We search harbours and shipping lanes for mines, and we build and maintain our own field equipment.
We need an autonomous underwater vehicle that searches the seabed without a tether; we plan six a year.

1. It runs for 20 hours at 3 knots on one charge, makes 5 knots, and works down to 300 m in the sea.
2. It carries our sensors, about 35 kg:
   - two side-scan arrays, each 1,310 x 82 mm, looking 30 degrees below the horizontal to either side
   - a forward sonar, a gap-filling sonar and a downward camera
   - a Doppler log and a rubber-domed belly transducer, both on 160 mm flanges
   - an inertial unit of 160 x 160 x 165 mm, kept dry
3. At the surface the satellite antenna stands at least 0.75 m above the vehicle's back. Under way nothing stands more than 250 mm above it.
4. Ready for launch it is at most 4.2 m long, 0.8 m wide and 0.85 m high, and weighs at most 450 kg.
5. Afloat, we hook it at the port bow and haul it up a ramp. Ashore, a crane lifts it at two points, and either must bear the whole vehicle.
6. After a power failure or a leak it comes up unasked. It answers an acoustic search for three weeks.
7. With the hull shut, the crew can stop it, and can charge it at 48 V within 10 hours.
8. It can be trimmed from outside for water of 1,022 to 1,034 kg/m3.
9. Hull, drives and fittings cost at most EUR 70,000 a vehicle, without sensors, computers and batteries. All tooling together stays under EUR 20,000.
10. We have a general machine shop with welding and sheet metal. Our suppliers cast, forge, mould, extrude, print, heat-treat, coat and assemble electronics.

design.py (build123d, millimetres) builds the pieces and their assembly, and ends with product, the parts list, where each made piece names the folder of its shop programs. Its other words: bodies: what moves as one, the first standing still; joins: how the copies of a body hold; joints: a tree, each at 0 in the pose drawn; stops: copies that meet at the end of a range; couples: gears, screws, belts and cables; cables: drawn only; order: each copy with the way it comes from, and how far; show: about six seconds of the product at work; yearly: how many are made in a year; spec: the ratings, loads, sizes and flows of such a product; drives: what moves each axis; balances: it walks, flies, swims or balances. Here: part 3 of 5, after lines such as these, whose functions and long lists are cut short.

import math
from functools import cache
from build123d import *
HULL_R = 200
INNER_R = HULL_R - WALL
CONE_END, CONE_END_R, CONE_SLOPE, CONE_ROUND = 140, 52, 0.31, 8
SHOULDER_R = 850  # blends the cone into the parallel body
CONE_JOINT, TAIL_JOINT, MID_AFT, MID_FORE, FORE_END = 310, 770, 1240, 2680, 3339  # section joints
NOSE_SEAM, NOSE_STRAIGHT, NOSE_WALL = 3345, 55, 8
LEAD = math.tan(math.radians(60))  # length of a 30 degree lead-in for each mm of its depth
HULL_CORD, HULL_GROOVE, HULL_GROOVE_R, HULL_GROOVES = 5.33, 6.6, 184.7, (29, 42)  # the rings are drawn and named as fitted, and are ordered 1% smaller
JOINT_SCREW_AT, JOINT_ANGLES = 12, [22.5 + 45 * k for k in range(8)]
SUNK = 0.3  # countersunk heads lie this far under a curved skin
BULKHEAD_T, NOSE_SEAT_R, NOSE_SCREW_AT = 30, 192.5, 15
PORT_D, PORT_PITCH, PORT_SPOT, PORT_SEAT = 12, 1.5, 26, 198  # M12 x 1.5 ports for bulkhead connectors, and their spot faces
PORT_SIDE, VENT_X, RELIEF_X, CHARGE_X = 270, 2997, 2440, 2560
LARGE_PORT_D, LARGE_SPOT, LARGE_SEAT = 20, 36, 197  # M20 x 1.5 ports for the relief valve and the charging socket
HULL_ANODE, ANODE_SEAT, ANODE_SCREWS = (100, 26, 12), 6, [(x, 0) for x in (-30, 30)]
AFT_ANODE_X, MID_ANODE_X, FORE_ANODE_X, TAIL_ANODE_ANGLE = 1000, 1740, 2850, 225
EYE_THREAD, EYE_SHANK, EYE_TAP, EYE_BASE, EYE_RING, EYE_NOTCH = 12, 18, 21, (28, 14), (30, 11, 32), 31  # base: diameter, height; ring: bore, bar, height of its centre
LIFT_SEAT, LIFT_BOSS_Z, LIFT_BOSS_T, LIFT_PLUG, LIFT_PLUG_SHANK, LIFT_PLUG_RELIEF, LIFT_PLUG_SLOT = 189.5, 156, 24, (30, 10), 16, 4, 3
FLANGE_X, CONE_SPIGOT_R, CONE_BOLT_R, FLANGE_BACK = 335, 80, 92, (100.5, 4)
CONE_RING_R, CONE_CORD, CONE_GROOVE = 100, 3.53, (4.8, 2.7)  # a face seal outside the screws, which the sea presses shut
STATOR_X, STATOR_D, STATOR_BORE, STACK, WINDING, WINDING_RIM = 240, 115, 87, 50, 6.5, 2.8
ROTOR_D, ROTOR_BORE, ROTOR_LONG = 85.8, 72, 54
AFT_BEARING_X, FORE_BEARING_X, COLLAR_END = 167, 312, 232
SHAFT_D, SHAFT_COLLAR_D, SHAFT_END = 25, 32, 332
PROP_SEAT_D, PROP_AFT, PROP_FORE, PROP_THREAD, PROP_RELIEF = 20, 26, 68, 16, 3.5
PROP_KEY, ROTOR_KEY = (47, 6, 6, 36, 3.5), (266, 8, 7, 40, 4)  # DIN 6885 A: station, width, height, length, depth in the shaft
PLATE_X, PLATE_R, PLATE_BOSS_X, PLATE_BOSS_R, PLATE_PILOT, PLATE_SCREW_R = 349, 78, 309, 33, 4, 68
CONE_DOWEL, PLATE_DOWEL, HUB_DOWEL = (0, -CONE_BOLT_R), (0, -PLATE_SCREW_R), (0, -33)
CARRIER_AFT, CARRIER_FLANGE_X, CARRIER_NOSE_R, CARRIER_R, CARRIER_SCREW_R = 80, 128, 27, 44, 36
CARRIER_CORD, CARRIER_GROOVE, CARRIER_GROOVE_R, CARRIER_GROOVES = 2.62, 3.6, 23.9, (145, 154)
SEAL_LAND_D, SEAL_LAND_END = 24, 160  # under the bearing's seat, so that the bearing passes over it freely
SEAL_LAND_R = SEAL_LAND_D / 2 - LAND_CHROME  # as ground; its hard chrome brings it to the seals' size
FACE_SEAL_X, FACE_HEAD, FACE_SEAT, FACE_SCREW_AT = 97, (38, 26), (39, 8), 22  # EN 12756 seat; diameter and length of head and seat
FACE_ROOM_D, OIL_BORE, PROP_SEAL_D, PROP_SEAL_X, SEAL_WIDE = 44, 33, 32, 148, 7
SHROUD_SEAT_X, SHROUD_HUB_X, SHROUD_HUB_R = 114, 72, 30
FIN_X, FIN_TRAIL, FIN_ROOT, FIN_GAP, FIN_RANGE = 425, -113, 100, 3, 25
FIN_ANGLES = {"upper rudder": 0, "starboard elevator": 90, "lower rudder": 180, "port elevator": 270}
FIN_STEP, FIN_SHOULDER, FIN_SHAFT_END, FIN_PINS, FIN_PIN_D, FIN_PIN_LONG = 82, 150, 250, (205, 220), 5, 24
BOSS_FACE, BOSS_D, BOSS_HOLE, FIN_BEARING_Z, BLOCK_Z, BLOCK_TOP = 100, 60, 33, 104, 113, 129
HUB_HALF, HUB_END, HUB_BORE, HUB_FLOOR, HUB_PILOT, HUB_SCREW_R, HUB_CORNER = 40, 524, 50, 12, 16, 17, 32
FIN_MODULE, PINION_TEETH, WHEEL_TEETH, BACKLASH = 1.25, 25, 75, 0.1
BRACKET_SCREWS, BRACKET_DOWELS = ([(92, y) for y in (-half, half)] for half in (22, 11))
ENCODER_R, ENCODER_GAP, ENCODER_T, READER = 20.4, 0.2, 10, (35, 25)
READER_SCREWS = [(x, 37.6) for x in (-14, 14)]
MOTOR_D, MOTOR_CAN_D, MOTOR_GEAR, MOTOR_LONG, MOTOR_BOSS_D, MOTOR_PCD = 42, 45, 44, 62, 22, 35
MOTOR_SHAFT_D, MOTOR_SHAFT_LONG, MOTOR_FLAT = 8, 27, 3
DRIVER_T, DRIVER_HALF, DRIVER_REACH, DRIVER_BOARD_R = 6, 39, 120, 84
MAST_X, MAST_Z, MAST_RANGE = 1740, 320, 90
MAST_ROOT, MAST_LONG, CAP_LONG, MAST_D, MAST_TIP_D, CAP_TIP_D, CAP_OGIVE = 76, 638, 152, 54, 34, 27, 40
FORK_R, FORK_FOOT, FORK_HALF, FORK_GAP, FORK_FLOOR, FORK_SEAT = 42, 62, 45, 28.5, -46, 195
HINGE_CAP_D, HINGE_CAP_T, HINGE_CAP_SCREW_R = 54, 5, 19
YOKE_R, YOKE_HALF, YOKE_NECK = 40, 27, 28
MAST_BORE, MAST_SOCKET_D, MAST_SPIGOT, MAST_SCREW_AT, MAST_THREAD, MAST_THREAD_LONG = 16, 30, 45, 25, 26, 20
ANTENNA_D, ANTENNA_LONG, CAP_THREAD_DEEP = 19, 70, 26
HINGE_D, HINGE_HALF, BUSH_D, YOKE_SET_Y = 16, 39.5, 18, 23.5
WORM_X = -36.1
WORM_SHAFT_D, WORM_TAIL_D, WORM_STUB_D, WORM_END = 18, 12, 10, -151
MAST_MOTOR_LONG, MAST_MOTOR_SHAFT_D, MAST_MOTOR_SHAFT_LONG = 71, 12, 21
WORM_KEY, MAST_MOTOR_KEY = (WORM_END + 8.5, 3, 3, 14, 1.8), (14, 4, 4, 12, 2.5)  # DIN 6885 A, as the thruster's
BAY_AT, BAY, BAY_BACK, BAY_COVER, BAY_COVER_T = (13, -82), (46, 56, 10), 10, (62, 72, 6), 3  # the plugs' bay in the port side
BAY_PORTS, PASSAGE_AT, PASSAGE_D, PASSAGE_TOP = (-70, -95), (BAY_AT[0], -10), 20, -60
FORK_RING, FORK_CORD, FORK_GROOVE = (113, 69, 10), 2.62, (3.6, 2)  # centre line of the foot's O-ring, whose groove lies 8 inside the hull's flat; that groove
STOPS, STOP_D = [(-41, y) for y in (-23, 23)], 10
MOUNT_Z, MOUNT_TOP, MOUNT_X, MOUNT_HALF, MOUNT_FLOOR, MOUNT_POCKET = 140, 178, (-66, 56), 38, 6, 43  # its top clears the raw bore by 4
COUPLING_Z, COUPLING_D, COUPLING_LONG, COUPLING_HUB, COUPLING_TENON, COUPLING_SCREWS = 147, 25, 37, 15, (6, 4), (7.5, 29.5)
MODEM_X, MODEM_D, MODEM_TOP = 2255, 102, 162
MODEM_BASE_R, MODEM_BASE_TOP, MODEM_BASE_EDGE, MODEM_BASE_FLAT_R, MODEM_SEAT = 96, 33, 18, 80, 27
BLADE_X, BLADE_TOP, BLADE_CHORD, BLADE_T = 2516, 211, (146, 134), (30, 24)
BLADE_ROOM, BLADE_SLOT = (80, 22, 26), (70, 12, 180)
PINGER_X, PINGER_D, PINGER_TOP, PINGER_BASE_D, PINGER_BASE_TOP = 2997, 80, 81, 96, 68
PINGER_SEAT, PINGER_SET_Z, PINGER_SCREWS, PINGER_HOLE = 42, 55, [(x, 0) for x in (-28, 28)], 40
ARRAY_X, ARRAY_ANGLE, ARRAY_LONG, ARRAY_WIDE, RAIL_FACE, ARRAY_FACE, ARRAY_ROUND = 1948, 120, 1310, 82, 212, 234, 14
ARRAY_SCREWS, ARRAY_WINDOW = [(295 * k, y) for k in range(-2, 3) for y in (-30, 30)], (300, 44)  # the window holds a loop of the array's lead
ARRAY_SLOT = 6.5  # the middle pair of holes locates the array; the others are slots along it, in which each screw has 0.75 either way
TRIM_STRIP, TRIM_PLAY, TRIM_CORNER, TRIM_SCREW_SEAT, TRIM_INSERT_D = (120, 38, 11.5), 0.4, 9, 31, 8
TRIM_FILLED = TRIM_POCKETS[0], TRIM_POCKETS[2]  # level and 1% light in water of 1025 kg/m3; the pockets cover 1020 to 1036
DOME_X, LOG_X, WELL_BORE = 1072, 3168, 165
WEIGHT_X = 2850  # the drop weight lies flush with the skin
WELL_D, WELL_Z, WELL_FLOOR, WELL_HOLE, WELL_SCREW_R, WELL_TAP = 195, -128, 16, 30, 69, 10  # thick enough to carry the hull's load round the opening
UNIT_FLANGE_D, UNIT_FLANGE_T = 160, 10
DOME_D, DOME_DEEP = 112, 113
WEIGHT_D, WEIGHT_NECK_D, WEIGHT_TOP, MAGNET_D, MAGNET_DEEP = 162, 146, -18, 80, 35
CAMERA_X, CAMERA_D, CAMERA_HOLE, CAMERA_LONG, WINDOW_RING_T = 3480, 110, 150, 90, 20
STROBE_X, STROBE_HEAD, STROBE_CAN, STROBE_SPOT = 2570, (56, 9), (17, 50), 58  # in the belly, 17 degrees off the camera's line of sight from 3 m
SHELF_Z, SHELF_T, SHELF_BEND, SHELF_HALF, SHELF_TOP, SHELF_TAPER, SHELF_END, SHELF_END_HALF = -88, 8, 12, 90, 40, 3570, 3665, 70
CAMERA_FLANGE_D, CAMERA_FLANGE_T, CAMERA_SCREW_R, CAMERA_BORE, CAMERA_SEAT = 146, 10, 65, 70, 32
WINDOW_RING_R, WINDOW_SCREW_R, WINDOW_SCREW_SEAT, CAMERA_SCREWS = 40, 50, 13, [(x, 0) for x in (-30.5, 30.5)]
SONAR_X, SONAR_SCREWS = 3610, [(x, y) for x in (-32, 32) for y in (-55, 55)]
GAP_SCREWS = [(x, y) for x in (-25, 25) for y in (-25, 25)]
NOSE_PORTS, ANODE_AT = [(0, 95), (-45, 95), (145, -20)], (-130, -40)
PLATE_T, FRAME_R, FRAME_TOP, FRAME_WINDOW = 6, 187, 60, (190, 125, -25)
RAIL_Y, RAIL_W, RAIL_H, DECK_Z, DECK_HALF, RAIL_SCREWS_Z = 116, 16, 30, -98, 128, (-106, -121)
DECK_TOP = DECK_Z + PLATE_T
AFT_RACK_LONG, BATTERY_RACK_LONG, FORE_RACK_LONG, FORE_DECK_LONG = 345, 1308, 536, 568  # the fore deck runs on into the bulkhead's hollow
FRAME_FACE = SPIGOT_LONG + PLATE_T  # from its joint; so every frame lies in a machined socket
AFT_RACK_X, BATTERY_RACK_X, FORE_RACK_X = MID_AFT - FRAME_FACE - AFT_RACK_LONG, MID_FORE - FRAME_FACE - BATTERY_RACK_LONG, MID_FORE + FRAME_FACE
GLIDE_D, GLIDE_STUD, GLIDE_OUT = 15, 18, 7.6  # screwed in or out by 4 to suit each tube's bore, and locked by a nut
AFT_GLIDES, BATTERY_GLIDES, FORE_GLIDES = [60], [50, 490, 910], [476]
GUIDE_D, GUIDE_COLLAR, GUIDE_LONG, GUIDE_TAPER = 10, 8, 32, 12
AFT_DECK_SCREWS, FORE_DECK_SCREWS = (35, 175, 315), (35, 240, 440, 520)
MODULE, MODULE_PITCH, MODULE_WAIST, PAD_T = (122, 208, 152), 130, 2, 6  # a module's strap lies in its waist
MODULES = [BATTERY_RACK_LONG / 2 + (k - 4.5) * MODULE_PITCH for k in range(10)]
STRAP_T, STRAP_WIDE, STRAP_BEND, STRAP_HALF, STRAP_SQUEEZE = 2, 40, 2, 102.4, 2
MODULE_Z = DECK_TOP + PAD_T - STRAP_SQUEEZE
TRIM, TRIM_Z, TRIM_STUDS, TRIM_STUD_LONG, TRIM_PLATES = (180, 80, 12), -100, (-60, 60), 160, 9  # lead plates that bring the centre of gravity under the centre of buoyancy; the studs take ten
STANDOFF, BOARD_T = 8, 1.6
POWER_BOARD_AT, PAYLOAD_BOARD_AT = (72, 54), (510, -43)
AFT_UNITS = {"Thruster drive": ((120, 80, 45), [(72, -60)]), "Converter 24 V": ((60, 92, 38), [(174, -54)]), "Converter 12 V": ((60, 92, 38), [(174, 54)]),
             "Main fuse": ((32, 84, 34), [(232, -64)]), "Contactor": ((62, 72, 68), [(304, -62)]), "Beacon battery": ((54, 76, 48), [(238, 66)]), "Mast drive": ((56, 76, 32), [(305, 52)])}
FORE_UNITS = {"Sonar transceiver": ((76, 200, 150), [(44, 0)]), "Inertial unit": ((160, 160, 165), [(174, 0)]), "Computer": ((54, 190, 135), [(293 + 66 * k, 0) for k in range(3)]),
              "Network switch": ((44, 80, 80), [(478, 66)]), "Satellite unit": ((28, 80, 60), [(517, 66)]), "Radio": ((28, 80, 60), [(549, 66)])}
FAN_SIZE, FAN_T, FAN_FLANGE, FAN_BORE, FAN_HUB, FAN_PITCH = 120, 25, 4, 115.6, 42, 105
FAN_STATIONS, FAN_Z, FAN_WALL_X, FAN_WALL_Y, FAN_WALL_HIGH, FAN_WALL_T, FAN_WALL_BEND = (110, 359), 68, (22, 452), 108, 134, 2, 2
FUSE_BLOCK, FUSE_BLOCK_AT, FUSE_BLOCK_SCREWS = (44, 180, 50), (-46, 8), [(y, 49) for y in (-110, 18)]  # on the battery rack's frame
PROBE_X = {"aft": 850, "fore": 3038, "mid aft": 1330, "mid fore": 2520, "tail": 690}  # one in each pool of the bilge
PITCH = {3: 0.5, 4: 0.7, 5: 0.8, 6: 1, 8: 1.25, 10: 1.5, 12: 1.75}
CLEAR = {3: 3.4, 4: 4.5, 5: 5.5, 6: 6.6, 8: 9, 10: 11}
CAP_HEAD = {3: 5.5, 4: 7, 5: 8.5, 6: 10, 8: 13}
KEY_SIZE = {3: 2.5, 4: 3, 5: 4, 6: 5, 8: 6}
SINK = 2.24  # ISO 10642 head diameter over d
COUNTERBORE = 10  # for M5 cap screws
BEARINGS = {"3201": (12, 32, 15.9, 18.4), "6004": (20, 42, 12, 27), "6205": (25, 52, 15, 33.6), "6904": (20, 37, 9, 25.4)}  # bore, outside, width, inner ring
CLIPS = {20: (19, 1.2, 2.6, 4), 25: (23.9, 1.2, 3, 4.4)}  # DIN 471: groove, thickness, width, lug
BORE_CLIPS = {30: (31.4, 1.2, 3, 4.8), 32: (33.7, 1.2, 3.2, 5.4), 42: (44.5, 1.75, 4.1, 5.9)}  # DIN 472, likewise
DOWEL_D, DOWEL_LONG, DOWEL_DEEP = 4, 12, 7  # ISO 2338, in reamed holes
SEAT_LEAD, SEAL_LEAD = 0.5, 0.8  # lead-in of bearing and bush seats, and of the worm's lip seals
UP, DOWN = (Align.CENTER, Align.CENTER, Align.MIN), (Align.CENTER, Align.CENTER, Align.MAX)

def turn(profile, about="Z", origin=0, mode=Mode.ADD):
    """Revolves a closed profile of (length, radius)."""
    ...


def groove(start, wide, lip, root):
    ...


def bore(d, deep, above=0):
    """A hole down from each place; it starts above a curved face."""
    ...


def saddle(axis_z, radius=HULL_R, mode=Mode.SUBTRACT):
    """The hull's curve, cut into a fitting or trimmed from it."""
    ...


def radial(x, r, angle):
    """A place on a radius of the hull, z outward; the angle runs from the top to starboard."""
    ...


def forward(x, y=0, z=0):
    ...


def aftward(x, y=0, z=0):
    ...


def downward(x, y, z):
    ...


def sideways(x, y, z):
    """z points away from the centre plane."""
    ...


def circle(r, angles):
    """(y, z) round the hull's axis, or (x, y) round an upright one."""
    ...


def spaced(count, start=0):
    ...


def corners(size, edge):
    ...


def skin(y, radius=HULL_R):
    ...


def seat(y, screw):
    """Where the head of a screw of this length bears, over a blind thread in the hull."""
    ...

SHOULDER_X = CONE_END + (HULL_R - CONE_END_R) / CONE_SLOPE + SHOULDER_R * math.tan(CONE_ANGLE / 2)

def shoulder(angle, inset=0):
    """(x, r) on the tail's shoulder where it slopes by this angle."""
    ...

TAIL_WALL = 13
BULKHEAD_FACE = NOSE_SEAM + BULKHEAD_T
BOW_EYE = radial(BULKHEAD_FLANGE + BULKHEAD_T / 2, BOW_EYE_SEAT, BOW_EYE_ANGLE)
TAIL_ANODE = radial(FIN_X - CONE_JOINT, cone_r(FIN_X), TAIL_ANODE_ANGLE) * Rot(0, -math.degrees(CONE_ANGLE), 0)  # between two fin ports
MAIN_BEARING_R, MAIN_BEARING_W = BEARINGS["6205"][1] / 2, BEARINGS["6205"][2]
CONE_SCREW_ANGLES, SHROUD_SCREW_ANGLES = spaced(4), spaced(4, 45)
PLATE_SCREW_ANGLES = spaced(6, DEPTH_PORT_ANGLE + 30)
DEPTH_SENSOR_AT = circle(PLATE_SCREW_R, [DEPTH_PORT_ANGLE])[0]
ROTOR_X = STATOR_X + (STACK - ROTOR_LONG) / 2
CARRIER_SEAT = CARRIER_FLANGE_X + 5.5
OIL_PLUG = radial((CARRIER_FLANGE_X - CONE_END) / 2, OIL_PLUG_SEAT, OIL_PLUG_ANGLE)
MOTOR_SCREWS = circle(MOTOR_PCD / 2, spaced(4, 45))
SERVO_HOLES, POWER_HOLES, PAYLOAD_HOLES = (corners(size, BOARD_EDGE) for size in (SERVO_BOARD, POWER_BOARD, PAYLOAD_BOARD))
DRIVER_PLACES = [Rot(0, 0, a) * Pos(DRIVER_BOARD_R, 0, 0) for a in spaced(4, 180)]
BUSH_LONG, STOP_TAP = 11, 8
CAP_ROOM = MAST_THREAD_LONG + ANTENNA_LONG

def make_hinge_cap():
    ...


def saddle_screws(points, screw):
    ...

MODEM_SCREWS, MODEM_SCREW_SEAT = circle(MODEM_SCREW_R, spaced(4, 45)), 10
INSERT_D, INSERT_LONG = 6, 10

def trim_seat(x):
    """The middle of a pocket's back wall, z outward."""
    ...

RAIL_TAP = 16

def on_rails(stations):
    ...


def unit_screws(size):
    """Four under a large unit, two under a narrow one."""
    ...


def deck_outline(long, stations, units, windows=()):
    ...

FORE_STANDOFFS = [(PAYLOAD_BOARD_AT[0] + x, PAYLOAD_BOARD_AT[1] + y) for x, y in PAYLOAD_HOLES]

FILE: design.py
def make_fore_deck():
    with BuildPart() as deck:
        extrude(deck_outline(FORE_DECK_LONG, FORE_DECK_SCREWS, FORE_UNITS), amount=PLATE_T)
        with Locations(*[(x, y, PLATE_T) for x, y in FORE_STANDOFFS]):
            bore(3, PLATE_T)
    return deck.part


FAN_SCREWS, FAN_WALL_SCREWS = corners((FAN_PITCH, FAN_PITCH), 0), [(x, RAIL_Y) for x in FORE_DECK_SCREWS[:3]]
FAN_SEATS = [sideways(x, FAN_WALL_Y, FAN_Z) for x in FAN_STATIONS]


def make_fan_wall():
    """Carries the fans, and keeps their air from coming straight back. Origin on the fore deck's top face."""
    back = FAN_WALL_Y - FAN_WALL_T
    with BuildPart() as wall:
        with BuildSketch(Plane.YZ.offset(FAN_WALL_X[0])) as end:
            Polygon((back, 0), (DECK_HALF, 0), (DECK_HALF, FAN_WALL_T), (FAN_WALL_Y, FAN_WALL_T), (FAN_WALL_Y, FAN_WALL_HIGH), (back, FAN_WALL_HIGH), align=None)
            fillet(end.vertices().sort_by_distance((FAN_WALL_Y, FAN_WALL_T, 0))[0], FAN_WALL_BEND)
            fillet(end.vertices().sort_by_distance((back, 0, 0))[0], FAN_WALL_BEND + FAN_WALL_T)
        extrude(amount=FAN_WALL_X[1] - FAN_WALL_X[0])
        with Locations(*FAN_SEATS):
            bore(FAN_BORE, FAN_WALL_T)
            with Locations(*FAN_SCREWS):
                bore(CLEAR[4], FAN_WALL_T)
        with Locations(*[(x, y, FAN_WALL_T) for x, y in FAN_WALL_SCREWS]):
            bore(CLEAR[6], FAN_WALL_T)
    return wall.part


def make_battery_pad():
    with BuildPart() as pad:
        with BuildSketch():
            RectangleRounded(BATTERY_RACK_LONG - 10, MODULE[1] - 8, 5)
        extrude(amount=PAD_T)
    return pad.part


STRAP_HIGH = MODULE_Z - DECK_TOP + MODULE[2] - MODULE_WAIST


def make_battery_strap():
    """A hat that presses a module into the foam pad."""
    half = [(DECK_HALF, STRAP_T / 2), (STRAP_HALF + STRAP_T / 2, STRAP_T / 2), (STRAP_HALF + STRAP_T / 2, STRAP_HIGH + STRAP_T / 2)]
    with BuildPart() as strap:
        with BuildSketch(Plane.YZ):
            with BuildLine():
                FilletPolyline(*half, *[(-y, z) for y, z in half[::-1]], radius=STRAP_BEND + STRAP_T / 2)
            trace(line_width=STRAP_T)
        extrude(amount=STRAP_WIDE / 2, both=True)
        with Locations(*[(x, y, STRAP_T) for x, y in on_rails([0])]):
            bore(CLEAR[6], STRAP_T)
    return strap.part


# ---------------------------------------------------------------- standard parts
def key_socket(d, top, deep):
    with BuildSketch(Plane.XY.offset(top)) as hexagon:
        RegularPolygon(d / 2, 6, major_radius=False)
    extrude(hexagon.sketch, amount=-deep, mode=Mode.SUBTRACT)


def shank(d, long):
    return [(-long, 0), (-long, 0.4 * d), (0.1 * d - long, d / 2)]


@cache
def make_cap_screw(d, long):
    with BuildPart() as screw:
        turn([*shank(d, long), (0, d / 2), (0, CAP_HEAD[d] / 2), (0.9 * d, CAP_HEAD[d] / 2), (d, CAP_HEAD[d] / 2 - 0.1 * d), (d, 0)])
        key_socket(KEY_SIZE[d], d, 0.55 * d)
    return screw.part


@cache
def make_sunk_screw(d, long):
    with BuildPart() as screw:
        turn([*shank(d, long), ((1 - SINK) * d / 2, d / 2), (0, SINK * d / 2), (0, 0)])
        key_socket(KEY_SIZE[d - 1], 0, 0.44 * d)
    return screw.part


@cache
def make_set_screw(d, long):
    with BuildPart() as screw:
        turn([*shank(d, long), (0, d / 2), (0, 0)])
        key_socket(d / 2, 0, 0.6 * d)
    return screw.part


def make_sleeve(outer, inner, long):
    """Washers, pins, inserts, glass and bearings' inner rings."""
    with BuildPart() as sleeve:
        Cylinder(outer / 2, long, align=UP)
        if inner:
            Hole(inner / 2)
    return sleeve.part


def make_inner_ring(size):
    hole, _, wide, ring = BEARINGS[size]
    return make_sleeve(ring, hole, wide)


def make_outer_ring(size):
    _, outer, wide, ring = BEARINGS[size]
    r, seal, race = outer / 2, ring / 2 + 0.3, outer / 2 - 0.09 * (outer - BEARINGS[size][0]) - 0.7
    with BuildPart() as bearing:
        turn([(0.3, seal), (0.3, race), (0, race), (0, r), (wide, r), (wide, race), (wide - 0.3, race), (wide - 0.3, seal)])
    return bearing.part


@cache
def make_o_ring(hole, cord):
    with BuildPart() as ring:
        Torus((hole + cord) / 2, cord / 2)
    return ring.part


def make_bracket_ring():
    with BuildPart() as ring:
        with BuildSketch(mode=Mode.PRIVATE) as way:
            RectangleRounded(*FORK_RING)
        with BuildSketch(Plane.XZ):
            with Locations((FORK_RING[0] / 2, 0)):
                Circle(FORK_CORD / 2)
        sweep(path=way.wire())
    return ring.part


def make_lip_seal(shaft, outer):
    """Its open side, at +z, faces the sea."""
    r, h, w = shaft / 2, (outer - shaft) / 2, SEAL_WIDE
    case = [(0.93, 0), (1, 0.1), (1, 0.9), (0.93, 1), (0.76, 1), (0.72, 0.95), (0.72, 0.28)]
    lip = [(0.3, 0.28), (0.25, 0.42), (0.3, 0.56), (0.3, 0.76), (0.36, 0.8), (0.36, 0.88), (0.3, 0.95), (0.23, 0.95), (0, 0.72), (0.205, 0.28), (0.22, 0)]
    with BuildPart() as seal:
        turn([(b * w, r + a * h) for a, b in case] + [(b * w, r + a * w) for a, b in lip])
    return seal.part


def make_shaft_clip(d):
    floor, thick, wide, lug = CLIPS[d]
    inner, gap = floor / 2, 3.3
    with BuildPart() as clip:
        with BuildSketch():
            with Locations((0, 0.2 * wide)):
                Circle(inner + 0.8 * wide)
            Rectangle(3 * gap, inner + lug, align=(Align.CENTER, Align.MAX))
            Circle(inner + lug, mode=Mode.INTERSECT)
            Circle(inner, mode=Mode.SUBTRACT)
            Rectangle(gap, 2 * d, align=(Align.CENTER, Align.MAX), mode=Mode.SUBTRACT)
            with Locations(*[(x, -skin(x, inner + lug / 2)) for x in (-gap, gap)]):
                Circle(0.8, mode=Mode.SUBTRACT)
        extrude(amount=thick)
    return clip.part


def make_bore_clip(d):
    floor, thick, wide, lug = BORE_CLIPS[d]
    outer, gap = floor / 2, d / 6
    with BuildPart() as clip:
        with BuildSketch():
            Circle(outer)
            with Locations((0, -0.2 * wide)):
                Circle(outer - 0.8 * wide, mode=Mode.SUBTRACT)
            with Locations(*[(x, -skin(x, outer - lug / 2)) for x in (-(gap + lug) / 2, (gap + lug) / 2)]):
                Circle(lug / 2 - 0.1)
                Circle(1.25, mode=Mode.SUBTRACT)
            Rectangle(gap, floor, align=(Align.CENTER, Align.MAX), mode=Mode.SUBTRACT)
        extrude(amount=thick)
    return clip.part


def make_key(size):
    _, wide, high, long, _ = size
    with BuildPart() as key:
        with BuildSketch():
            SlotOverall(long, wide)
        extrude(amount=high)
    return key.part


def make_propeller_nut():
    with BuildPart() as nut:
        with BuildSketch():
            RegularPolygon(12, 6, major_radius=False)
        extrude(amount=14.8)
        turn([(14.8, 0), (14.8, 11.3), (18, 11.3), (19.6, 9.6), (19.6, 0)])
        Hole(PROP_THREAD / 2)
    return nut.part


def make_nut(d, across, high, collar=0):
    """A collar holds a nylon insert."""
    r = across / 2
    with BuildPart() as nut:
        turn([(0, d / 2), (0, r), (0.12 * r, 1.21 * r), (high - 0.12 * r, 1.21 * r), (high, r), (high, d / 2)])
        with BuildSketch():
            RegularPolygon(r, 6, major_radius=False)
        extrude(amount=high, mode=Mode.INTERSECT)
        if collar:
            turn([(high, d / 2), (high, r - 0.5), (high + collar, 0.8 * r), (high + collar, d / 2)])
    return nut.part


def make_dowel():
    with BuildPart() as dowel:
        Cylinder(DOWEL_D / 2, DOWEL_LONG, align=UP)
        chamfer(dowel.edges().filter_by(GeomType.CIRCLE), 0.4)
    return dowel.part


def make_trim_stud():
    with BuildPart() as stud:
        Cylinder(5, TRIM_STUD_LONG, align=DOWN)
        chamfer(stud.edges().sort_by(Axis.Z)[0], 0.6)
    return stud.part


def make_spring_pin():
    """As it sits in its hole; its slot lies in the line of the load."""
    with BuildPart() as pin:
        Cylinder(FIN_PIN_D / 2, FIN_PIN_LONG)
        chamfer(pin.edges().filter_by(GeomType.CIRCLE), 1, 0.25)
        Hole(FIN_PIN_D / 2 - 0.5)
        Box(FIN_PIN_D, 0.6, FIN_PIN_LONG, align=(Align.MIN, Align.CENTER, Align.CENTER), mode=Mode.SUBTRACT)
    return pin.part


def make_glide():
    with BuildPart() as glide:
        Sphere(GLIDE_D / 2, arc_size1=0, align=UP)
        turn([*shank(6, GLIDE_STUD), (0, 3), (0, 0)])
    return glide.part


def make_standoff():
    across, stud, pitch = 5.5, 6, PITCH[3]
    with BuildPart() as standoff:
        Cylinder(0.59 * across, STANDOFF, align=UP)
        chamfer(standoff.edges().filter_by(GeomType.CIRCLE), 0.08 * across)
        with BuildSketch():
            RegularPolygon(across / 2, 6, major_radius=False, rotation=30)
        extrude(amount=STANDOFF, mode=Mode.INTERSECT)
        with Locations((0, 0, STANDOFF)):
            bore(3, stud)
        Cylinder(1.5 - 0.65 * pitch, 1.5 * pitch, align=DOWN)
        with Locations((0, 0, -1.5 * pitch)):
            Cylinder(1.5, stud - 1.5 * pitch, align=DOWN)
        chamfer(standoff.edges().group_by(Axis.Z)[0], 0.6 * pitch)
    return standoff.part


def make_insert(d=INSERT_D):
    with BuildPart() as insert:
        turn([(0, 2.5), (0, d / 2), (-INSERT_LONG, d / 2), (-INSERT_LONG, 2.5)])
    return insert.part


def make_bush(d):
    r = d / 2
    with BuildPart() as bush:
        turn([(0.7, r), (1, r + 0.3), (1, r + 4), (0, r + 4), (0, r + 1), (0.8 - BUSH_LONG, r + 1), (-BUSH_LONG, r + 1 - 0.8 / LEAD), (-BUSH_LONG, r)])
        fillet(bush.edges().filter_by(GeomType.CIRCLE).group_by(Axis.Z)[-1].sort_by(SortBy.RADIUS)[-1], 0.2)
    return bush.part


STOP_HIGH = -YOKE_NECK - FORK_FLOOR


def make_mast_stop():
    """The stowed mast lies on two of these, so that a hand on it doesn't load the shear pin."""
    with BuildPart() as stop:
        turn([*shank(4, 6), (0, 2), (0, STOP_D / 2), (STOP_HIGH - 1, STOP_D / 2), (STOP_HIGH, STOP_D / 2 - 1), (STOP_HIGH, 0)])
        key_socket(3, STOP_HIGH, 3)
    return stop.part


PORT_STEM, PORT_HIGH, PLUG_R, LARGE_STEM = 11, 15, 7, 14


def make_wet_connector():
    """A bulkhead socket with its moulded plug; its O-ring lies under the head, and it stays tight when the plug is pulled."""
    with BuildPart() as connector:
        turn([*shank(PORT_D, PORT_STEM), (0, PORT_D / 2), (0, 10), (2, 10), (2, PLUG_R), (PORT_HIGH - 1, PLUG_R), (PORT_HIGH, PLUG_R - 1), (PORT_HIGH, 0)])
        with BuildSketch():
            RegularPolygon(8.5, 6, major_radius=False)  # for a socket of 17
        extrude(amount=8)
    return connector.part

def make_relief_valve():
    """A sprung poppet under its cover lifts at 0.35 bar from inside, and the sea presses it shut."""
    with BuildPart() as valve:
        turn([(0, 0), (0, 6.5), (-LARGE_STEM, 6.5), *shank(LARGE_PORT_D, LARGE_STEM)[1:], (0, LARGE_PORT_D / 2), (0, 15), (3, 15), (3, 11.5), (15, 11.5), (16, 10.5), (16, 0)])
        with BuildSketch():
            RegularPolygon(12, 6, major_radius=False)
        extrude(amount=8)
        with Locations((0, 0, 11.5)):
            with PolarLocations(11.5, 6):
                Box(6, 6, 4, mode=Mode.SUBTRACT)
    return valve.part


def make_charging_socket():
    """With its sealing cap on."""
    with BuildPart() as socket_:
        turn([*shank(LARGE_PORT_D, LARGE_STEM), (0, LARGE_PORT_D / 2), (0, 15), (3, 15), (3, 10), (9, 10), (9, 13), (21, 13), (23, 11), (23, 0)])
        with BuildSketch():
            RegularPolygon(12, 6, major_radius=False)
        extrude(amount=8)
    return socket_.part


def make_anode(long, wide, high, screws):
    """Its screws tie it to the bare threads of the piece that it guards."""
    with BuildPart() as anode:
        with BuildSketch():
            SlotOverall(long, wide) if long > wide else Circle(wide / 2)
        extrude(amount=high)
        fillet(anode.faces().sort_by(Axis.Z)[-1].edges(), 5)
        with Locations(*[(x, y, ANODE_SEAT) for x, y in screws]):
            bore(COUNTERBORE, 0, high)
            bore(CLEAR[5], ANODE_SEAT)
    return anode.part


def make_swivel_eye():
    """Drawn in one piece, with its ring along the hull"""
    (base_d, base_high), (hole, bar, high) = EYE_BASE, EYE_RING
    with BuildPart() as eye:
        turn([*shank(EYE_THREAD, EYE_SHANK), (0, EYE_THREAD / 2), (0, base_d / 2), (base_high - 4, base_d / 2), (base_high, base_d / 2 - 4), (base_high, 0)])
        with Locations(sideways(0, 0, high)):
            Torus((hole + bar) / 2, bar / 2)
    return eye.part


def make_guide_pin():
    """Its taper catches the battery rack's free end from 3 off line, and its shank then holds it."""
    r = GUIDE_D / 2 - 0.1
    with BuildPart() as pin:
        turn([(0, 3), (0, 7), (GUIDE_COLLAR, 7), (GUIDE_COLLAR, r), (GUIDE_LONG - GUIDE_TAPER, r), (GUIDE_LONG, 1.5), (GUIDE_LONG, 0), (RAIL_TAP, 0), (RAIL_TAP, 3)])
        with Locations((0, 7, 2), (0, -7, 2)):
            Box(14, 2, GUIDE_COLLAR, align=UP, mode=Mode.SUBTRACT)
    return pin.part


def make_vent_plug():
    with BuildPart() as plug:
        turn([*shank(PORT_D, PORT_STEM), (0, PORT_D / 2), (0, 10), (2, 10), (3, 9), (3, 0)])
        key_socket(6, 3, 6)
    return plug.part


def make_seal_head():
    """The face seal's sprung half, which turns with the shaft; its face lies at the origin."""
    r, hole = FACE_HEAD[0] / 2, SEAL_LAND_D / 2 + 0.03
    with BuildPart() as head:
        turn([(0, hole + 1), (0, hole + 4), (2, hole + 4), (2, r - 2), (6, r - 2), (6, r), (FACE_HEAD[1], r), (FACE_HEAD[1], hole), (2, hole), (2, hole + 1)])
        with Locations(forward(r, 0, FACE_SCREW_AT)):
            bore(4, r)
    return head.part


def make_stator():
    with BuildPart() as stack:
        Cylinder(STATOR_D / 2, STACK, align=UP)
        Hole(STATOR_BORE / 2)
        with PolarLocations(STATOR_BORE / 2, 24):
            Box(2.4, 1.2, STACK, align=UP, mode=Mode.SUBTRACT)
    return stack.part


def make_windings():
    outer, inner = STATOR_D / 2 - WINDING_RIM, STATOR_BORE / 2 + 1.3
    with BuildPart() as windings:
        for z, way in ((0, -1), (STACK, 1)):
            turn([(z, inner), (z, outer), (z + way * (WINDING - 2), outer), (z + way * WINDING, outer - 2), (z + way * WINDING, inner + 2), (z + way * (WINDING - 2), inner)])
            with Locations((0, 0, z + way * WINDING)):
                with PolarLocations((outer + inner) / 2, 24):
                    Box(outer - inner + 2, 1.2, 1.5 * WINDING, mode=Mode.SUBTRACT)
    return windings.part


def make_rotor():
    with BuildPart() as rotor:
        Cylinder(ROTOR_D / 2, ROTOR_LONG, align=UP)
        Hole(ROTOR_BORE / 2)
        with PolarLocations(ROTOR_D / 2, 28):
            Box(7, 0.5, ROTOR_LONG, align=UP, mode=Mode.SUBTRACT)
    return rotor.part


MOTOR_PLUG = (MOTOR_CAN_D / 2 + 6, 0, -MOTOR_GEAR - 5)


def make_gearmotor(long=MOTOR_LONG, shaft_d=MOTOR_SHAFT_D):
    with BuildPart() as motor:
        turn([(2.5, 0), (2.5, MOTOR_BOSS_D / 2), (0, MOTOR_BOSS_D / 2), (0, MOTOR_D / 2), *groove(-10, -0.6, MOTOR_D / 2, MOTOR_D / 2 - 0.4), (-MOTOR_GEAR, MOTOR_D / 2), (-MOTOR_GEAR, MOTOR_CAN_D / 2),
              (2 - long, MOTOR_CAN_D / 2), (-long, MOTOR_CAN_D / 2 - 2), (-long, 0)])
        with Locations(MOTOR_PLUG):
            Box(10, 18, 7, align=(Align.MAX, Align.CENTER, Align.CENTER))
        bore(shaft_d + 0.2, 8, 3)
        with Locations(*MOTOR_SCREWS):
            bore(4, 8)
    return motor.part


def make_gearmotor_shaft():
    with BuildPart() as shaft:
        turn([(-8, 0), (-8, MOTOR_SHAFT_D / 2), (MOTOR_SHAFT_LONG - 0.4, MOTOR_SHAFT_D / 2), (MOTOR_SHAFT_LONG, MOTOR_SHAFT_D / 2 - 0.4), (MOTOR_SHAFT_LONG, 0)])
        with Locations((MOTOR_FLAT, 0, MOTOR_SHAFT_LONG)):
            Box(MOTOR_SHAFT_D, MOTOR_SHAFT_D, 16, align=(Align.MIN, Align.CENTER, Align.MAX), mode=Mode.SUBTRACT)
    return shaft.part


def make_mast_motor_shaft():
    """With its key."""
    r = MAST_MOTOR_SHAFT_D / 2
    with BuildPart() as shaft:
        turn([(-8, 0), (-8, r), (MAST_MOTOR_SHAFT_LONG - 0.4, r), (MAST_MOTOR_SHAFT_LONG, r - 0.4), (MAST_MOTOR_SHAFT_LONG, 0)])
        add(forward(r - MAST_MOTOR_KEY[4], 0, MAST_MOTOR_KEY[0]) * make_key(MAST_MOTOR_KEY))
    return shaft.part


COUPLING_TOP_HUB = COUPLING_LONG - COUPLING_HUB
KEY_BACKS = [d / 2 - key[4] + key[2] for d, key in ((MAST_MOTOR_SHAFT_D, MAST_MOTOR_KEY), (WORM_STUB_D, WORM_KEY))]  # the set screws bear on these


def make_coupling():
    """The motor's hub of an Oldham coupling, with the sliding disc."""
    with BuildPart() as coupling:
        turn([(0, MAST_MOTOR_SHAFT_D / 2 + 0.01), (0, COUPLING_D / 2), (COUPLING_HUB, COUPLING_D / 2), (COUPLING_HUB, COUPLING_D / 2 - 0.3), (COUPLING_TOP_HUB - 0.5, COUPLING_D / 2 - 0.3),
              (COUPLING_TOP_HUB - 0.5, WORM_STUB_D / 2 + 0.5), (COUPLING_HUB, WORM_STUB_D / 2 + 0.5), (COUPLING_HUB, MAST_MOTOR_SHAFT_D / 2 + 0.01)])
        Box(KEY_BACKS[0] + 0.3, MAST_MOTOR_KEY[1], COUPLING_HUB, align=(Align.MAX, Align.CENTER, Align.MIN), mode=Mode.SUBTRACT)
        with Locations((0, 0, COUPLING_TOP_HUB)):
            Box(COUPLING_TENON[0] + 0.04, COUPLING_D, COUPLING_TENON[1] + 0.5, align=DOWN, mode=Mode.SUBTRACT)
        with Locations(aftward(-COUPLING_D / 2, 0, COUPLING_SCREWS[0])):
            bore(4, COUPLING_D / 2)
    return coupling.part


def make_coupling_hub():
    """The worm's hub; its tenon plugs into the disc as the motor is lifted to it."""
    with BuildPart() as hub:
        with Locations((0, 0, COUPLING_LONG)):
            Cylinder(COUPLING_D / 2, COUPLING_HUB + COUPLING_TENON[1], align=DOWN)
        with Locations(*[(side * (COUPLING_D + COUPLING_TENON[0]) / 2, 0, COUPLING_TOP_HUB) for side in (-1, 1)]):
            Box(COUPLING_D, COUPLING_D, COUPLING_TENON[1], align=DOWN, mode=Mode.SUBTRACT)
        chamfer(hub.edges().filter_by(Axis.Y).group_by(Axis.Z)[0], SEAT_LEAD)
        bore(WORM_STUB_D + 0.02, 0, COUPLING_LONG)
        Box(KEY_BACKS[1] + 0.2, WORM_KEY[1], COUPLING_LONG, align=(Align.MAX, Align.CENTER, Align.MIN), mode=Mode.SUBTRACT)
        with Locations(aftward(-COUPLING_D / 2, 0, COUPLING_SCREWS[1])):
            bore(4, COUPLING_D / 2)
    return hub.part


READER_FACE, READER_SEAT = ENCODER_R + ENCODER_GAP, 6.8


def make_encoder_reader():
    with BuildPart() as reader:
        with Locations((0, READER_FACE)):
            Box(*READER, ENCODER_T, align=(Align.CENTER, Align.MIN, Align.MIN))
        fillet(reader.edges().filter_by(Axis.Z), 1.5)
        with Locations(*[(x, y, READER_SEAT) for x, y in READER_SCREWS]):
            bore(5.8, 0, ENCODER_T)
            bore(CLEAR[3], READER_SEAT)
        with Locations(sideways(0, READER_FACE + READER[1], ENCODER_T / 2)):
            Cylinder(3.4, 3, align=UP)
    return reader.part


DEPTH_SENSOR_LONG = 32


def make_depth_sensor():
    with BuildPart() as sensor:
        turn([(-9, 1), (-9, 5), (0, 5), (0, 8.5), (DEPTH_SENSOR_LONG - 6, 8.5), (DEPTH_SENSOR_LONG - 6, 4), (DEPTH_SENSOR_LONG, 4), (DEPTH_SENSOR_LONG, 0), (0, 0), (0, 1)])
        with BuildSketch(Plane.XY.offset(16)):
            RegularPolygon(8.6, 6, major_radius=False)
        extrude(amount=7)
    return sensor.part


def make_angle_sensor():
    """A potted disc that reads the magnet in the hinge shaft."""
    with BuildPart() as sensor:
        add(make_hinge_cap())
        with Locations((0, 0, HINGE_CAP_T)):
            bore(BUSH_D, 0.4)
    return sensor.part


def make_mast_antenna():
    with BuildPart() as antenna:
        turn([(-12, 0), (-12, MAST_BORE / 2 - 0.1), (0, MAST_BORE / 2 - 0.1), (0, ANTENNA_D / 2), (ANTENNA_LONG - 3, ANTENNA_D / 2), (ANTENNA_LONG, ANTENNA_D / 2 - 3), (ANTENNA_LONG, 0)])
    return antenna.part


def make_antenna_potting():
    """Fills all room between the antenna and its cap, so that no water stands round the helix. Origin as the cap's."""
    r, collar = ANTENNA_D / 2, MAST_THREAD / 2
    with BuildPart() as potting:
        turn([(MAST_THREAD_LONG, r), (MAST_THREAD_LONG, collar), (CAP_THREAD_DEEP, collar), (CAP_THREAD_DEEP, r + 0.5), (CAP_ROOM + 0.3, r + 0.5), (CAP_ROOM + 0.3, 0), (CAP_ROOM, 0), (CAP_ROOM, r - 3), (CAP_ROOM - 3, r)])
    return potting.part


RADIO_FOOT = 32


def make_radio_antenna():
    with BuildPart() as antenna:
        Box(*BLADE_SLOT[:2], BLADE_SLOT[2] - RADIO_FOOT, align=UP)
    return antenna.part


UNIT_TAP = 10


def make_modem():
    with BuildPart() as modem:
        Cylinder(MODEM_D / 2, MODEM_TOP - MODEM_SEAT, align=UP)
        fillet(modem.edges().sort_by(Axis.Z)[-1], 6)
        with Locations(*[downward(x, y, 0) for x, y in MODEM_SCREWS]):
            bore(5, UNIT_TAP)
    return modem.part


def make_pinger():
    r, high = PINGER_D / 2, PINGER_TOP - PINGER_SEAT
    with BuildPart() as pinger:
        turn([(0, 0), (0, r), *groove(PINGER_SET_Z - PINGER_SEAT - 3, 6, r, r - 2), (high, r), (high, 0)])
        fillet(pinger.edges().sort_by(Axis.Z)[-1], 5)
    return pinger.part


ARRAY_POCKET = PORT_HIGH + 5
ARRAY_GLAND_X, ARRAY_GLAND = -115, (20, 14, 9)


def make_flank_array():
    """Origin on the hull's top line, as its rail."""
    with BuildPart() as array:
        with BuildSketch(Plane.XY.offset(RAIL_FACE - HULL_R)):
            SlotOverall(ARRAY_LONG, ARRAY_WIDE)
        extrude(amount=ARRAY_FACE - RAIL_FACE)
        fillet(array.faces().sort_by(Axis.Z)[-1].edges(), ARRAY_ROUND)
        saddle_screws(ARRAY_SCREWS, 30)
        with BuildSketch(Plane.XY.offset(RAIL_FACE - HULL_R)):
            with Locations(*[(x, y) for x, y in ARRAY_SCREWS if x]):
                SlotOverall(ARRAY_SLOT, CLEAR[5])
        extrude(amount=ARRAY_FACE - RAIL_FACE, mode=Mode.SUBTRACT)
        bore(PORT_SPOT, 0, ARRAY_POCKET)
        with Locations((ARRAY_GLAND_X, 0, RAIL_FACE - HULL_R)):
            Box(*ARRAY_GLAND, align=(Align.MAX, Align.CENTER, Align.MAX))
    return array.part


UNIT_PLUG, UNIT_PLUG_R = WELL_FLOOR + 8, 8


def well_flange():
    """What the three units in the wells share: a sealing flange and a dry angled plug."""
    turn([(UNIT_PLUG, 0), (UNIT_PLUG, UNIT_PLUG_R), (WELL_FLOOR, UNIT_PLUG_R), (WELL_FLOOR, WELL_HOLE / 2 - 0.2), (0, WELL_HOLE / 2 - 0.2), (0, UNIT_FLANGE_D / 2), (-UNIT_FLANGE_T, UNIT_FLANGE_D / 2), (-UNIT_FLANGE_T, 0)])
    with Locations(*circle(WELL_SCREW_R, spaced(4))):
        bore(CLEAR[5], UNIT_FLANGE_T)


def make_belly_dome():
    r = DOME_D / 2
    with BuildPart() as dome:
        well_flange()
        with Locations((0, 0, r - DOME_DEEP)):
            Cylinder(r, DOME_DEEP - r - UNIT_FLANGE_T, align=UP)
            Sphere(r, arc_size2=0, align=DOWN)
    return dome.part


def make_doppler_log():
    """Four beams, each 22.5 degrees off the vertical."""
    with BuildPart() as log:
        well_flange()
        turn([(-UNIT_FLANGE_T, 0), (-UNIT_FLANGE_T, 62), (-36, 62), (-58, 9), (-58, 0)])
        with Locations(*[Rot(0, 0, a) * Pos(36, 0, -44) * Rot(0, 157.5, 0) for a in spaced(4, 45)]):
            Cylinder(21, 5, align=UP)
    return log.part


def make_release_magnet():
    with BuildPart() as magnet:
        well_flange()
        Cylinder(MAGNET_D / 2, MAGNET_DEEP, align=DOWN)
    return magnet.part


CAMERA_FOOT, CAMERA_BODY, CAMERA_LENS, CAMERA_COIL, CAMERA_PLUG_Z = 6, 24, 41, 20, 5


def make_camera():
    """Origin on its seat in the housing; an angled socket stands on its back."""
    with BuildPart() as camera:
        turn([(0, 0), (0, CAMERA_BORE / 2 - 1), (-CAMERA_FOOT, CAMERA_BORE / 2 - 1), (-CAMERA_FOOT, 21), (-CAMERA_BODY, 21), (-CAMERA_BODY, 14),
              (-CAMERA_LENS, 14), (-CAMERA_LENS, 11), (2 - CAMERA_LENS, 11), (2 - CAMERA_LENS, 0)])
        with Locations(*CAMERA_SCREWS):
            bore(CLEAR[3], CAMERA_FOOT)
        with Locations((0, -CAMERA_COIL)):
            Box(8, 6, CAMERA_PLUG_Z + 3, align=(Align.MIN, Align.CENTER, Align.MIN))
    return camera.part


def make_strobe():
    """Seven diodes are potted in its head, which the sea cools; the can holds their driver."""
    (d, high), (can_d, can_long) = STROBE_HEAD, STROBE_CAN
    with BuildPart() as strobe:
        turn([(-can_long, 0), (-can_long, can_d / 2), (-LARGE_STEM - 1.5, can_d / 2), (-LARGE_STEM, LARGE_PORT_D / 2), (0, LARGE_PORT_D / 2), (0, d / 2), (high - 5, d / 2),
              (high, d / 2 - 3), (high, d / 2 - 10), (high - 2, d / 2 - 11), (high - 2, 0)])
        with Locations(*[(x, y, high - 2) for x, y in [(0, 0), *circle(11, spaced(6))]]):
            Cylinder(4, 1, align=UP)
        with Locations(*[(x, y, high) for x, y in circle(d / 2 - 6.5, spaced(2))]):
            bore(4, 4)  # for a pin spanner
    return strobe.part


SONAR, GAP_SONAR = (122, 156, 112), (76, 76, 34)


def make_forward_sonar():
    aft, half = -45, SONAR[1] / 2
    with BuildPart() as sonar:
        with BuildSketch():
            with BuildLine():
                Polyline((aft + SONAR[0] - 26, half), (aft, half), (aft, -half), (aft + SONAR[0] - 26, -half))
                ThreePointArc((aft + SONAR[0] - 26, -half), (aft + SONAR[0], 0), (aft + SONAR[0] - 26, half))
            make_face()
        extrude(amount=SONAR[2])
        fillet(sonar.edges().filter_by(Axis.Z), 10)
        with Locations(aftward(aft, 0, SONAR[2] - 20)):
            Cylinder(9, 14, align=UP)
        with Locations(*[downward(x, y, 0) for x, y in SONAR_SCREWS]):
            bore(5, UNIT_TAP)
    return sonar.part


def make_gap_sonar():
    with BuildPart() as sonar:
        Box(*GAP_SONAR, align=DOWN)
        fillet(sonar.faces().sort_by(Axis.Z)[0].edges().filter_by(Axis.X), 16)
        with Locations(sideways(0, GAP_SONAR[1] / 2, -12)):
            Cylinder(6, 8, align=UP)
        with Locations(*GAP_SCREWS):
            bore(5, UNIT_TAP)
    return sonar.part


MODULE_PLUGS, PLUG_HIGH = [(-38, -80), (-38, 80), (38, 80)], 10  # power; signals in and out


def plugs(points, z):
    with Locations(*[(x, y, z) for x, y in points]):
        Cylinder(7, PLUG_HIGH, align=UP)


def make_battery_module():
    with BuildPart() as module:
        Box(*MODULE, align=UP)
        fillet(module.edges().filter_by(Axis.X), 4)
        with BuildSketch(Plane.YZ):
            Rectangle(2 * MODULE[1], 4 * MODULE[2])
            RectangleRounded(MODULE[1] - 2 * MODULE_WAIST, 2 * (MODULE[2] - MODULE_WAIST), 4, mode=Mode.SUBTRACT)
        extrude(amount=STRAP_WIDE / 2 + 0.3, both=True, mode=Mode.SUBTRACT)
        plugs(MODULE_PLUGS, MODULE[2])
    return module.part


def make_trim_weight():
    with BuildPart() as weight:
        with BuildSketch():
            RectangleRounded(*TRIM[:2], 15)
            with Locations(*[(y, 0) for y in TRIM_STUDS]):
                Circle(CLEAR[10] / 2, mode=Mode.SUBTRACT)
        extrude(amount=TRIM[2])
    return weight.part


def make_trim_strip():
    """Origin on the face that meets the pocket's back wall."""
    long, wide, thick = TRIM_STRIP
    with BuildPart() as strip:
        Box(long, thick, wide, align=UP)
        fillet(strip.edges().filter_by(Axis.Y).group_by(Axis.Z)[0], TRIM_CORNER + 1)
        with Locations((0, 0, TRIM_SCREW_SEAT)):
            bore(CAP_HEAD[5] + 0.5, 0, wide)
            bore(CLEAR[5], TRIM_SCREW_SEAT)
    return strip.part


# The modules' leads lie side by side, the longest outermost; then the sockets of the aft feed, the sonar and the charger
LEAD_LANES = [(-1) ** k * (5 - k // 2) for k in range(len(MODULES))]
FUSE_PLUGS = [(10 * (-1) ** lane, MODULE_PLUGS[0][1] - FUSE_BLOCK_AT[0] + 9 * lane) for lane in (*LEAD_LANES, 9, 10, 13)]
FUSE_BLOCK_TAPS = [(-FUSE_BLOCK[0] / 2, y - FUSE_BLOCK_AT[0], z - FUSE_BLOCK_AT[1]) for y, z in FUSE_BLOCK_SCREWS]


def make_fuse_block():
    with BuildPart() as block:
        Box(*FUSE_BLOCK, align=UP)
        fillet(block.edges().filter_by(Axis.Z), 3)
        plugs(FUSE_PLUGS, FUSE_BLOCK[2])
        with Locations(*[aftward(*tap) for tap in FUSE_BLOCK_TAPS]):
            bore(5, UNIT_TAP)
    return block.part


UNITS = AFT_UNITS | FORE_UNITS
UNIT_PLUGS = {"Thruster drive": 4, "Converter 24 V": 3, "Converter 12 V": 2, "Main fuse": 4, "Contactor": 3, "Beacon battery": 1, "Mast drive": 3,
              "Sonar transceiver": 4, "Inertial unit": 1, "Computer": 3, "Network switch": 6, "Satellite unit": 2, "Radio": 3}


def unit_plugs(name):
    """One row, or two staggered ones."""
    count = UNIT_PLUGS[name]
    stagger, pitch = (10, 12) if count > 4 else (0, 20)
    return [(stagger * (-1) ** k, pitch * (k - (count - 1) / 2)) for k in range(count)]


def make_deck_unit(name, ribs=0, drum=False):
    """A case on a mounting plate, with cooling ribs or a round body, and its sockets on top. On the fore rack the ribs lie along the fans' draught."""
    size = UNITS[name][0]
    with BuildPart() as unit:
        Box(*size[:2], UNIT_TAP + 2 if drum else size[2], align=UP)
        fillet(unit.edges().filter_by(Axis.Z), 4)
        if drum:
            Cylinder(size[0] / 2 - 2, size[2], align=UP)
        if ribs and name in FORE_UNITS:
            with Locations(*[(x, 0, size[2] * (k + 1.5) / (ribs + 1.5)) for x in (-size[0] / 2, size[0] / 2) for k in range(ribs)]):
                Box(10, size[1], 5, mode=Mode.SUBTRACT)
        elif ribs:
            with Locations((0, 0, UNIT_TAP + 2)):
                with GridLocations(size[0], (size[1] - 24) / (ribs - 1), 2, ribs):
                    Box(10, 5, size[2], align=UP, mode=Mode.SUBTRACT)
        plugs(unit_plugs(name), size[2])
        with Locations(*[downward(x, y, 0) for x, y in unit_screws(size)]):
            bore(5, UNIT_TAP)
    return unit.part


def make_fan():
    """It blows toward -z. Frame and impeller are drawn as one"""
    r = FAN_BORE / 2
    with BuildPart() as fan:
        with BuildSketch(Plane.XY, Plane.XY.offset(FAN_T - FAN_FLANGE)):
            RectangleRounded(FAN_SIZE, FAN_SIZE, 6)
            with Locations(*FAN_SCREWS):
                Circle(2.15, mode=Mode.SUBTRACT)
        extrude(amount=FAN_FLANGE)
        Cylinder(r + 2, FAN_T, align=UP)
        Hole(r)
        Cylinder(FAN_HUB / 2, FAN_T - 0.5, align=UP)
        with PolarLocations(0, 2, angular_range=180):
            Box(FAN_BORE + 2, 4.4, 3.4, align=UP)
        with Locations(*[Rot(0, 0, a) * Pos(FAN_HUB / 2 - 4, 0, FAN_T / 2 + 1.5) * Rot(45, 0, 0) for a in spaced(7)]):
            Box(r - FAN_HUB / 2 + 2, 26, 1.4, align=(Align.MIN, Align.CENTER, Align.CENTER))
    return fan.part


PROBE = (24, 20, 12)


def make_wall_sensor():
    """A potted block whose back fits the hull's bore."""
    with BuildPart() as sensor:
        Box(*PROBE, align=DOWN)
        saddle(-INNER_R, INNER_R, Mode.INTERSECT)
    return sensor.part


# ---------------------------------------------------------------- where each copy stands, from the hull's axis
FINS = [radial(FIN_X, 0, a) for a in FIN_ANGLES.values()]
HINGE = Pos(MAST_X, 0, MAST_Z)
WORM = HINGE * Pos(WORM_X, 0, 0)
MOUNT = Pos(MAST_X + WORM_X, 0, MOUNT_Z)
MAST = HINGE * aftward(-MAST_ROOT)
CHEEKS = [HINGE * Rot(90, 0, 0), HINGE * Rot(0, 0, 180) * Rot(90, 0, 0)]
MODEM, BLADE, PINGER = (Pos(x, 0, HULL_R) for x in (MODEM_X, BLADE_X, PINGER_X))
ARRAYS = [radial(ARRAY_X, HULL_R, a) for a in (ARRAY_ANGLE, -ARRAY_ANGLE)]
ARRAY_RAILS = [ARRAYS[0], ARRAYS[1] * Rot(0, 0, 180)]  # pockets downward
STRIP_SEATS = [rail * trim_seat(end * x) for rail, end in zip(ARRAY_RAILS, (1, -1)) for x in TRIM_FILLED]
WELLS = [Pos(x, 0, WELL_Z) for x in (DOME_X, WEIGHT_X, LOG_X)]
CAMERA = Pos(CAMERA_X, 0, SHELF_Z)
JOINTS = (TAIL_JOINT, MID_AFT, MID_FORE)
SPIGOTS = [(x, way) for x in JOINTS for way in (-1, 1)] + [(FORE_END, -1)]
RACKS = [Pos(x, 0, DECK_Z) for x in (AFT_RACK_X, BATTERY_RACK_X, FORE_RACK_X)]
# The face of each frame that its rails meet, and the way they run from it
FRAME_FACES = [(x + way * FRAME_FACE, way) for x, way in ((MID_AFT, -1), (MID_AFT, 1), (MID_FORE, -1), (MID_FORE, 1), (TAIL_JOINT, -1))]
FRAMES = [Location(Plane((x, 0, 0), (0, -way, 0), (-way, 0, 0))) for x, way in FRAME_FACES]
DRIVER = forward(HUB_END)
SERVOS = [DRIVER * place * Pos(0, 0, DRIVER_T + STANDOFF) for place in DRIVER_PLACES]
POWER = RACKS[0] * Pos(*POWER_BOARD_AT, PLATE_T + STANDOFF)
PAYLOAD = RACKS[2] * Pos(*PAYLOAD_BOARD_AT, PLATE_T + STANDOFF)
FAN_WALL = RACKS[2] * Pos(0, 0, PLATE_T)
FANS = [FAN_WALL * seat_ for seat_ in FAN_SEATS]
BOARD_HOLES = [board * Pos(x, y) for board, holes in (*[(servo, SERVO_HOLES) for servo in SERVOS], (POWER, POWER_HOLES), (PAYLOAD, PAYLOAD_HOLES)) for x, y in holes]
PINION_TURN = Rot(0, 0, 6 * 360 / PINION_TEETH)  # turns its set screw to the bracket's open side
WET_PORTS = {"modem": radial(MODEM_X, PORT_SEAT, 0), "starboard array": radial(ARRAY_X, PORT_SEAT, ARRAY_ANGLE), "port array": radial(ARRAY_X, PORT_SEAT, -ARRAY_ANGLE), "pinger": radial(PINGER_X, PORT_SEAT, 0),
             **{name: forward(BULKHEAD_FACE, y, z) for name, (y, z) in zip(("forward sonar", "camera", "gap sonar"), NOSE_PORTS)},
             "angle sensor": HINGE * sideways(BAY_AT[0], BAY_BACK, BAY_PORTS[1]), "housing": CAMERA}
COAXIAL_PORTS = {"blade": radial(BLADE_X, PORT_SEAT, 0), "mast": HINGE * sideways(BAY_AT[0], BAY_BACK, BAY_PORTS[0])}
HULL_ANODES = [Pos(CONE_JOINT, 0, 0) * TAIL_ANODE, *[radial(x, HULL_R, PORT_SIDE) for x in (AFT_ANODE_X, MID_ANODE_X, FORE_ANODE_X)]]
GLIDES = [rack * downward(x, y, -RAIL_H) for rack, stations in zip(RACKS, (AFT_GLIDES, BATTERY_GLIDES, FORE_GLIDES)) for x, y in on_rails(stations)]
TRIM_STACK = TRIM_PLATES * TRIM[2]
TAIL_PROBE_SLOPE = math.asin((SHOULDER_X - PROBE_X["tail"]) / (SHOULDER_R - TAIL_WALL))
PROBES = {name: radial(x, INNER_R, 180) for name, x in PROBE_X.items()} | {"tail": radial(*shoulder(TAIL_PROBE_SLOPE, TAIL_WALL + 0.09), 180) * Rot(0, -math.degrees(TAIL_PROBE_SLOPE), 0)}


def each(places, *steps):
    return [place * step for place in places for step in steps]


def pattern(points, z=0, down=False):
    return [downward(x, y, z) if down else Pos(x, y, z) for x, y in points]


def on_axis(x, r, angles, way=forward):
    return [way(x, y, z) for y, z in circle(r, angles)]


def on_saddle(points, screw):
    return [Pos(x, y, seat(y, screw) - HULL_R) for x, y in points]


PLACES = {
    "Tail shell": [Pos(CONE_JOINT, 0, 0)],
    "Aft section": [Pos(TAIL_JOINT, 0, 0)],
    "Mid section": [Pos(MID_AFT, 0, 0)],
    "Fore section": [Pos(MID_FORE, 0, 0)],
    "Joint ring": [Pos(x, 0, 0) for x in JOINTS],
    "Bulkhead": [Pos(FORE_END, 0, 0)],
    "Nose dome": [Pos(NOSE_SEAM, 0, 0)],
    "Hull O-ring": [forward(x + way * (s + HULL_GROOVE / 2)) for x, way in SPIGOTS for s in HULL_GROOVES],
    "Joint screw": [radial(x + way * JOINT_SCREW_AT, HULL_R - SUNK, a) for x, way in SPIGOTS for a in JOINT_ANGLES],
    "Nose screw": [radial(NOSE_SEAM + NOSE_SCREW_AT, HULL_R - SUNK, a) for a in JOINT_ANGLES],
    "Wet connector": list(WET_PORTS.values()),
    "Coaxial connector": list(COAXIAL_PORTS.values()),
    "Vent plug": [radial(VENT_X, PORT_SEAT, PORT_SIDE)],
    "Relief valve": [radial(RELIEF_X, LARGE_SEAT, PORT_SIDE)],
    "Charging socket": [radial(CHARGE_X, LARGE_SEAT, PORT_SIDE)],
    "Recovery eye": [Pos(FORE_END, 0, 0) * BOW_EYE],
    "Lift plug": [Pos(x, 0, LIFT_SEAT) for x in (MID_AFT, MID_FORE)],
    "Strobe": [radial(STROBE_X, LARGE_SEAT, 180)],
    "Hull anode": HULL_ANODES,
    "Hull anode screw": each(HULL_ANODES, *pattern(ANODE_SCREWS, ANODE_SEAT)),
    "Anode": [forward(BULKHEAD_FACE, *ANODE_AT)],
    "Anode screw": [forward(BULKHEAD_FACE + 18, *ANODE_AT)],
    # thruster
    "Thruster cone": [Pos(CONE_END, 0, 0)],
    "Cone O-ring": [aftward(CONE_JOINT + CONE_GROOVE[1] / 2)],
    "Cone screw": on_axis(FLANGE_X, CONE_BOLT_R, JOINT_ANGLES),
    "Stator": [forward(STATOR_X)],
    "Windings": [forward(STATOR_X)],
    "Rotor": [forward(ROTOR_X)],
    "Rotor hub": [Pos(COLLAR_END, 0, 0)],
    "Rotor key": [Pos(ROTOR_KEY[0], 0, SHAFT_D / 2 - ROTOR_KEY[4])],
    "Propeller shaft": [Pos()],
    "Thruster bearing outer": [forward(x) for x in (AFT_BEARING_X, FORE_BEARING_X)],
    "Thruster bearing inner": [forward(x) for x in (AFT_BEARING_X, FORE_BEARING_X)],
    "Thruster clip": [aftward(AFT_BEARING_X), forward(FORE_BEARING_X + MAIN_BEARING_W)],
    "End plate": [Pos(FLANGE_X, 0, 0)],

    "End plate screw": on_axis(PLATE_X, PLATE_SCREW_R, PLATE_SCREW_ANGLES),
    "Depth sensor": [forward(FLANGE_X, *DEPTH_SENSOR_AT)],
    "Seal carrier": [Pos(CONE_END, 0, 0)],
    "Carrier O-ring": [aftward(x + CARRIER_GROOVE / 2) for x in CARRIER_GROOVES],
    "Carrier screw": on_axis(CARRIER_SEAT, CARRIER_SCREW_R, CONE_SCREW_ANGLES, aftward),
    "Propeller seal": [aftward(PROP_SEAL_X + SEAL_WIDE)],
    "Face seal seat": [forward(FACE_SEAL_X)],
    "Face seal head": [aftward(FACE_SEAL_X)],
    "Face seal screw": [aftward(FACE_SEAL_X) * forward(SEAL_LAND_R + 6, 0, FACE_SCREW_AT)],
    "Oil plug": [Pos(CONE_END, 0, 0) * OIL_PLUG],
    "Dowel": each([forward(CONE_JOINT, *CONE_DOWEL), forward(FLANGE_X, *PLATE_DOWEL), forward(PLATE_X, *HUB_DOWEL), *each(FINS, *pattern(BRACKET_DOWELS, HUB_HALF))], Pos(0, 0, -DOWEL_LONG / 2)),
    "Bore clip": each(FINS, Pos(0, 0, BLOCK_TOP)),
    "Shroud": [Pos()],
    "Shroud screw": on_axis(SHROUD_SEAT_X, CARRIER_SCREW_R, SHROUD_SCREW_ANGLES, aftward),
    "Propeller key": [Pos(PROP_KEY[0], 0, PROP_SEAT_D / 2 - PROP_KEY[4])],
    "Propeller": [Pos(PROP_AFT, 0, 0)],
    "Propeller washer": [aftward(PROP_AFT)],
    "Propeller nut": [aftward(PROP_AFT - 3)],
    # fins
    "Fin": FINS,
    "Fin shaft": FINS,
    "Fin pin": each(FINS, *[sideways(0, 0, r) for r in FIN_PINS]),
    "Seal block": each(FINS, Pos(0, 0, BLOCK_Z)),
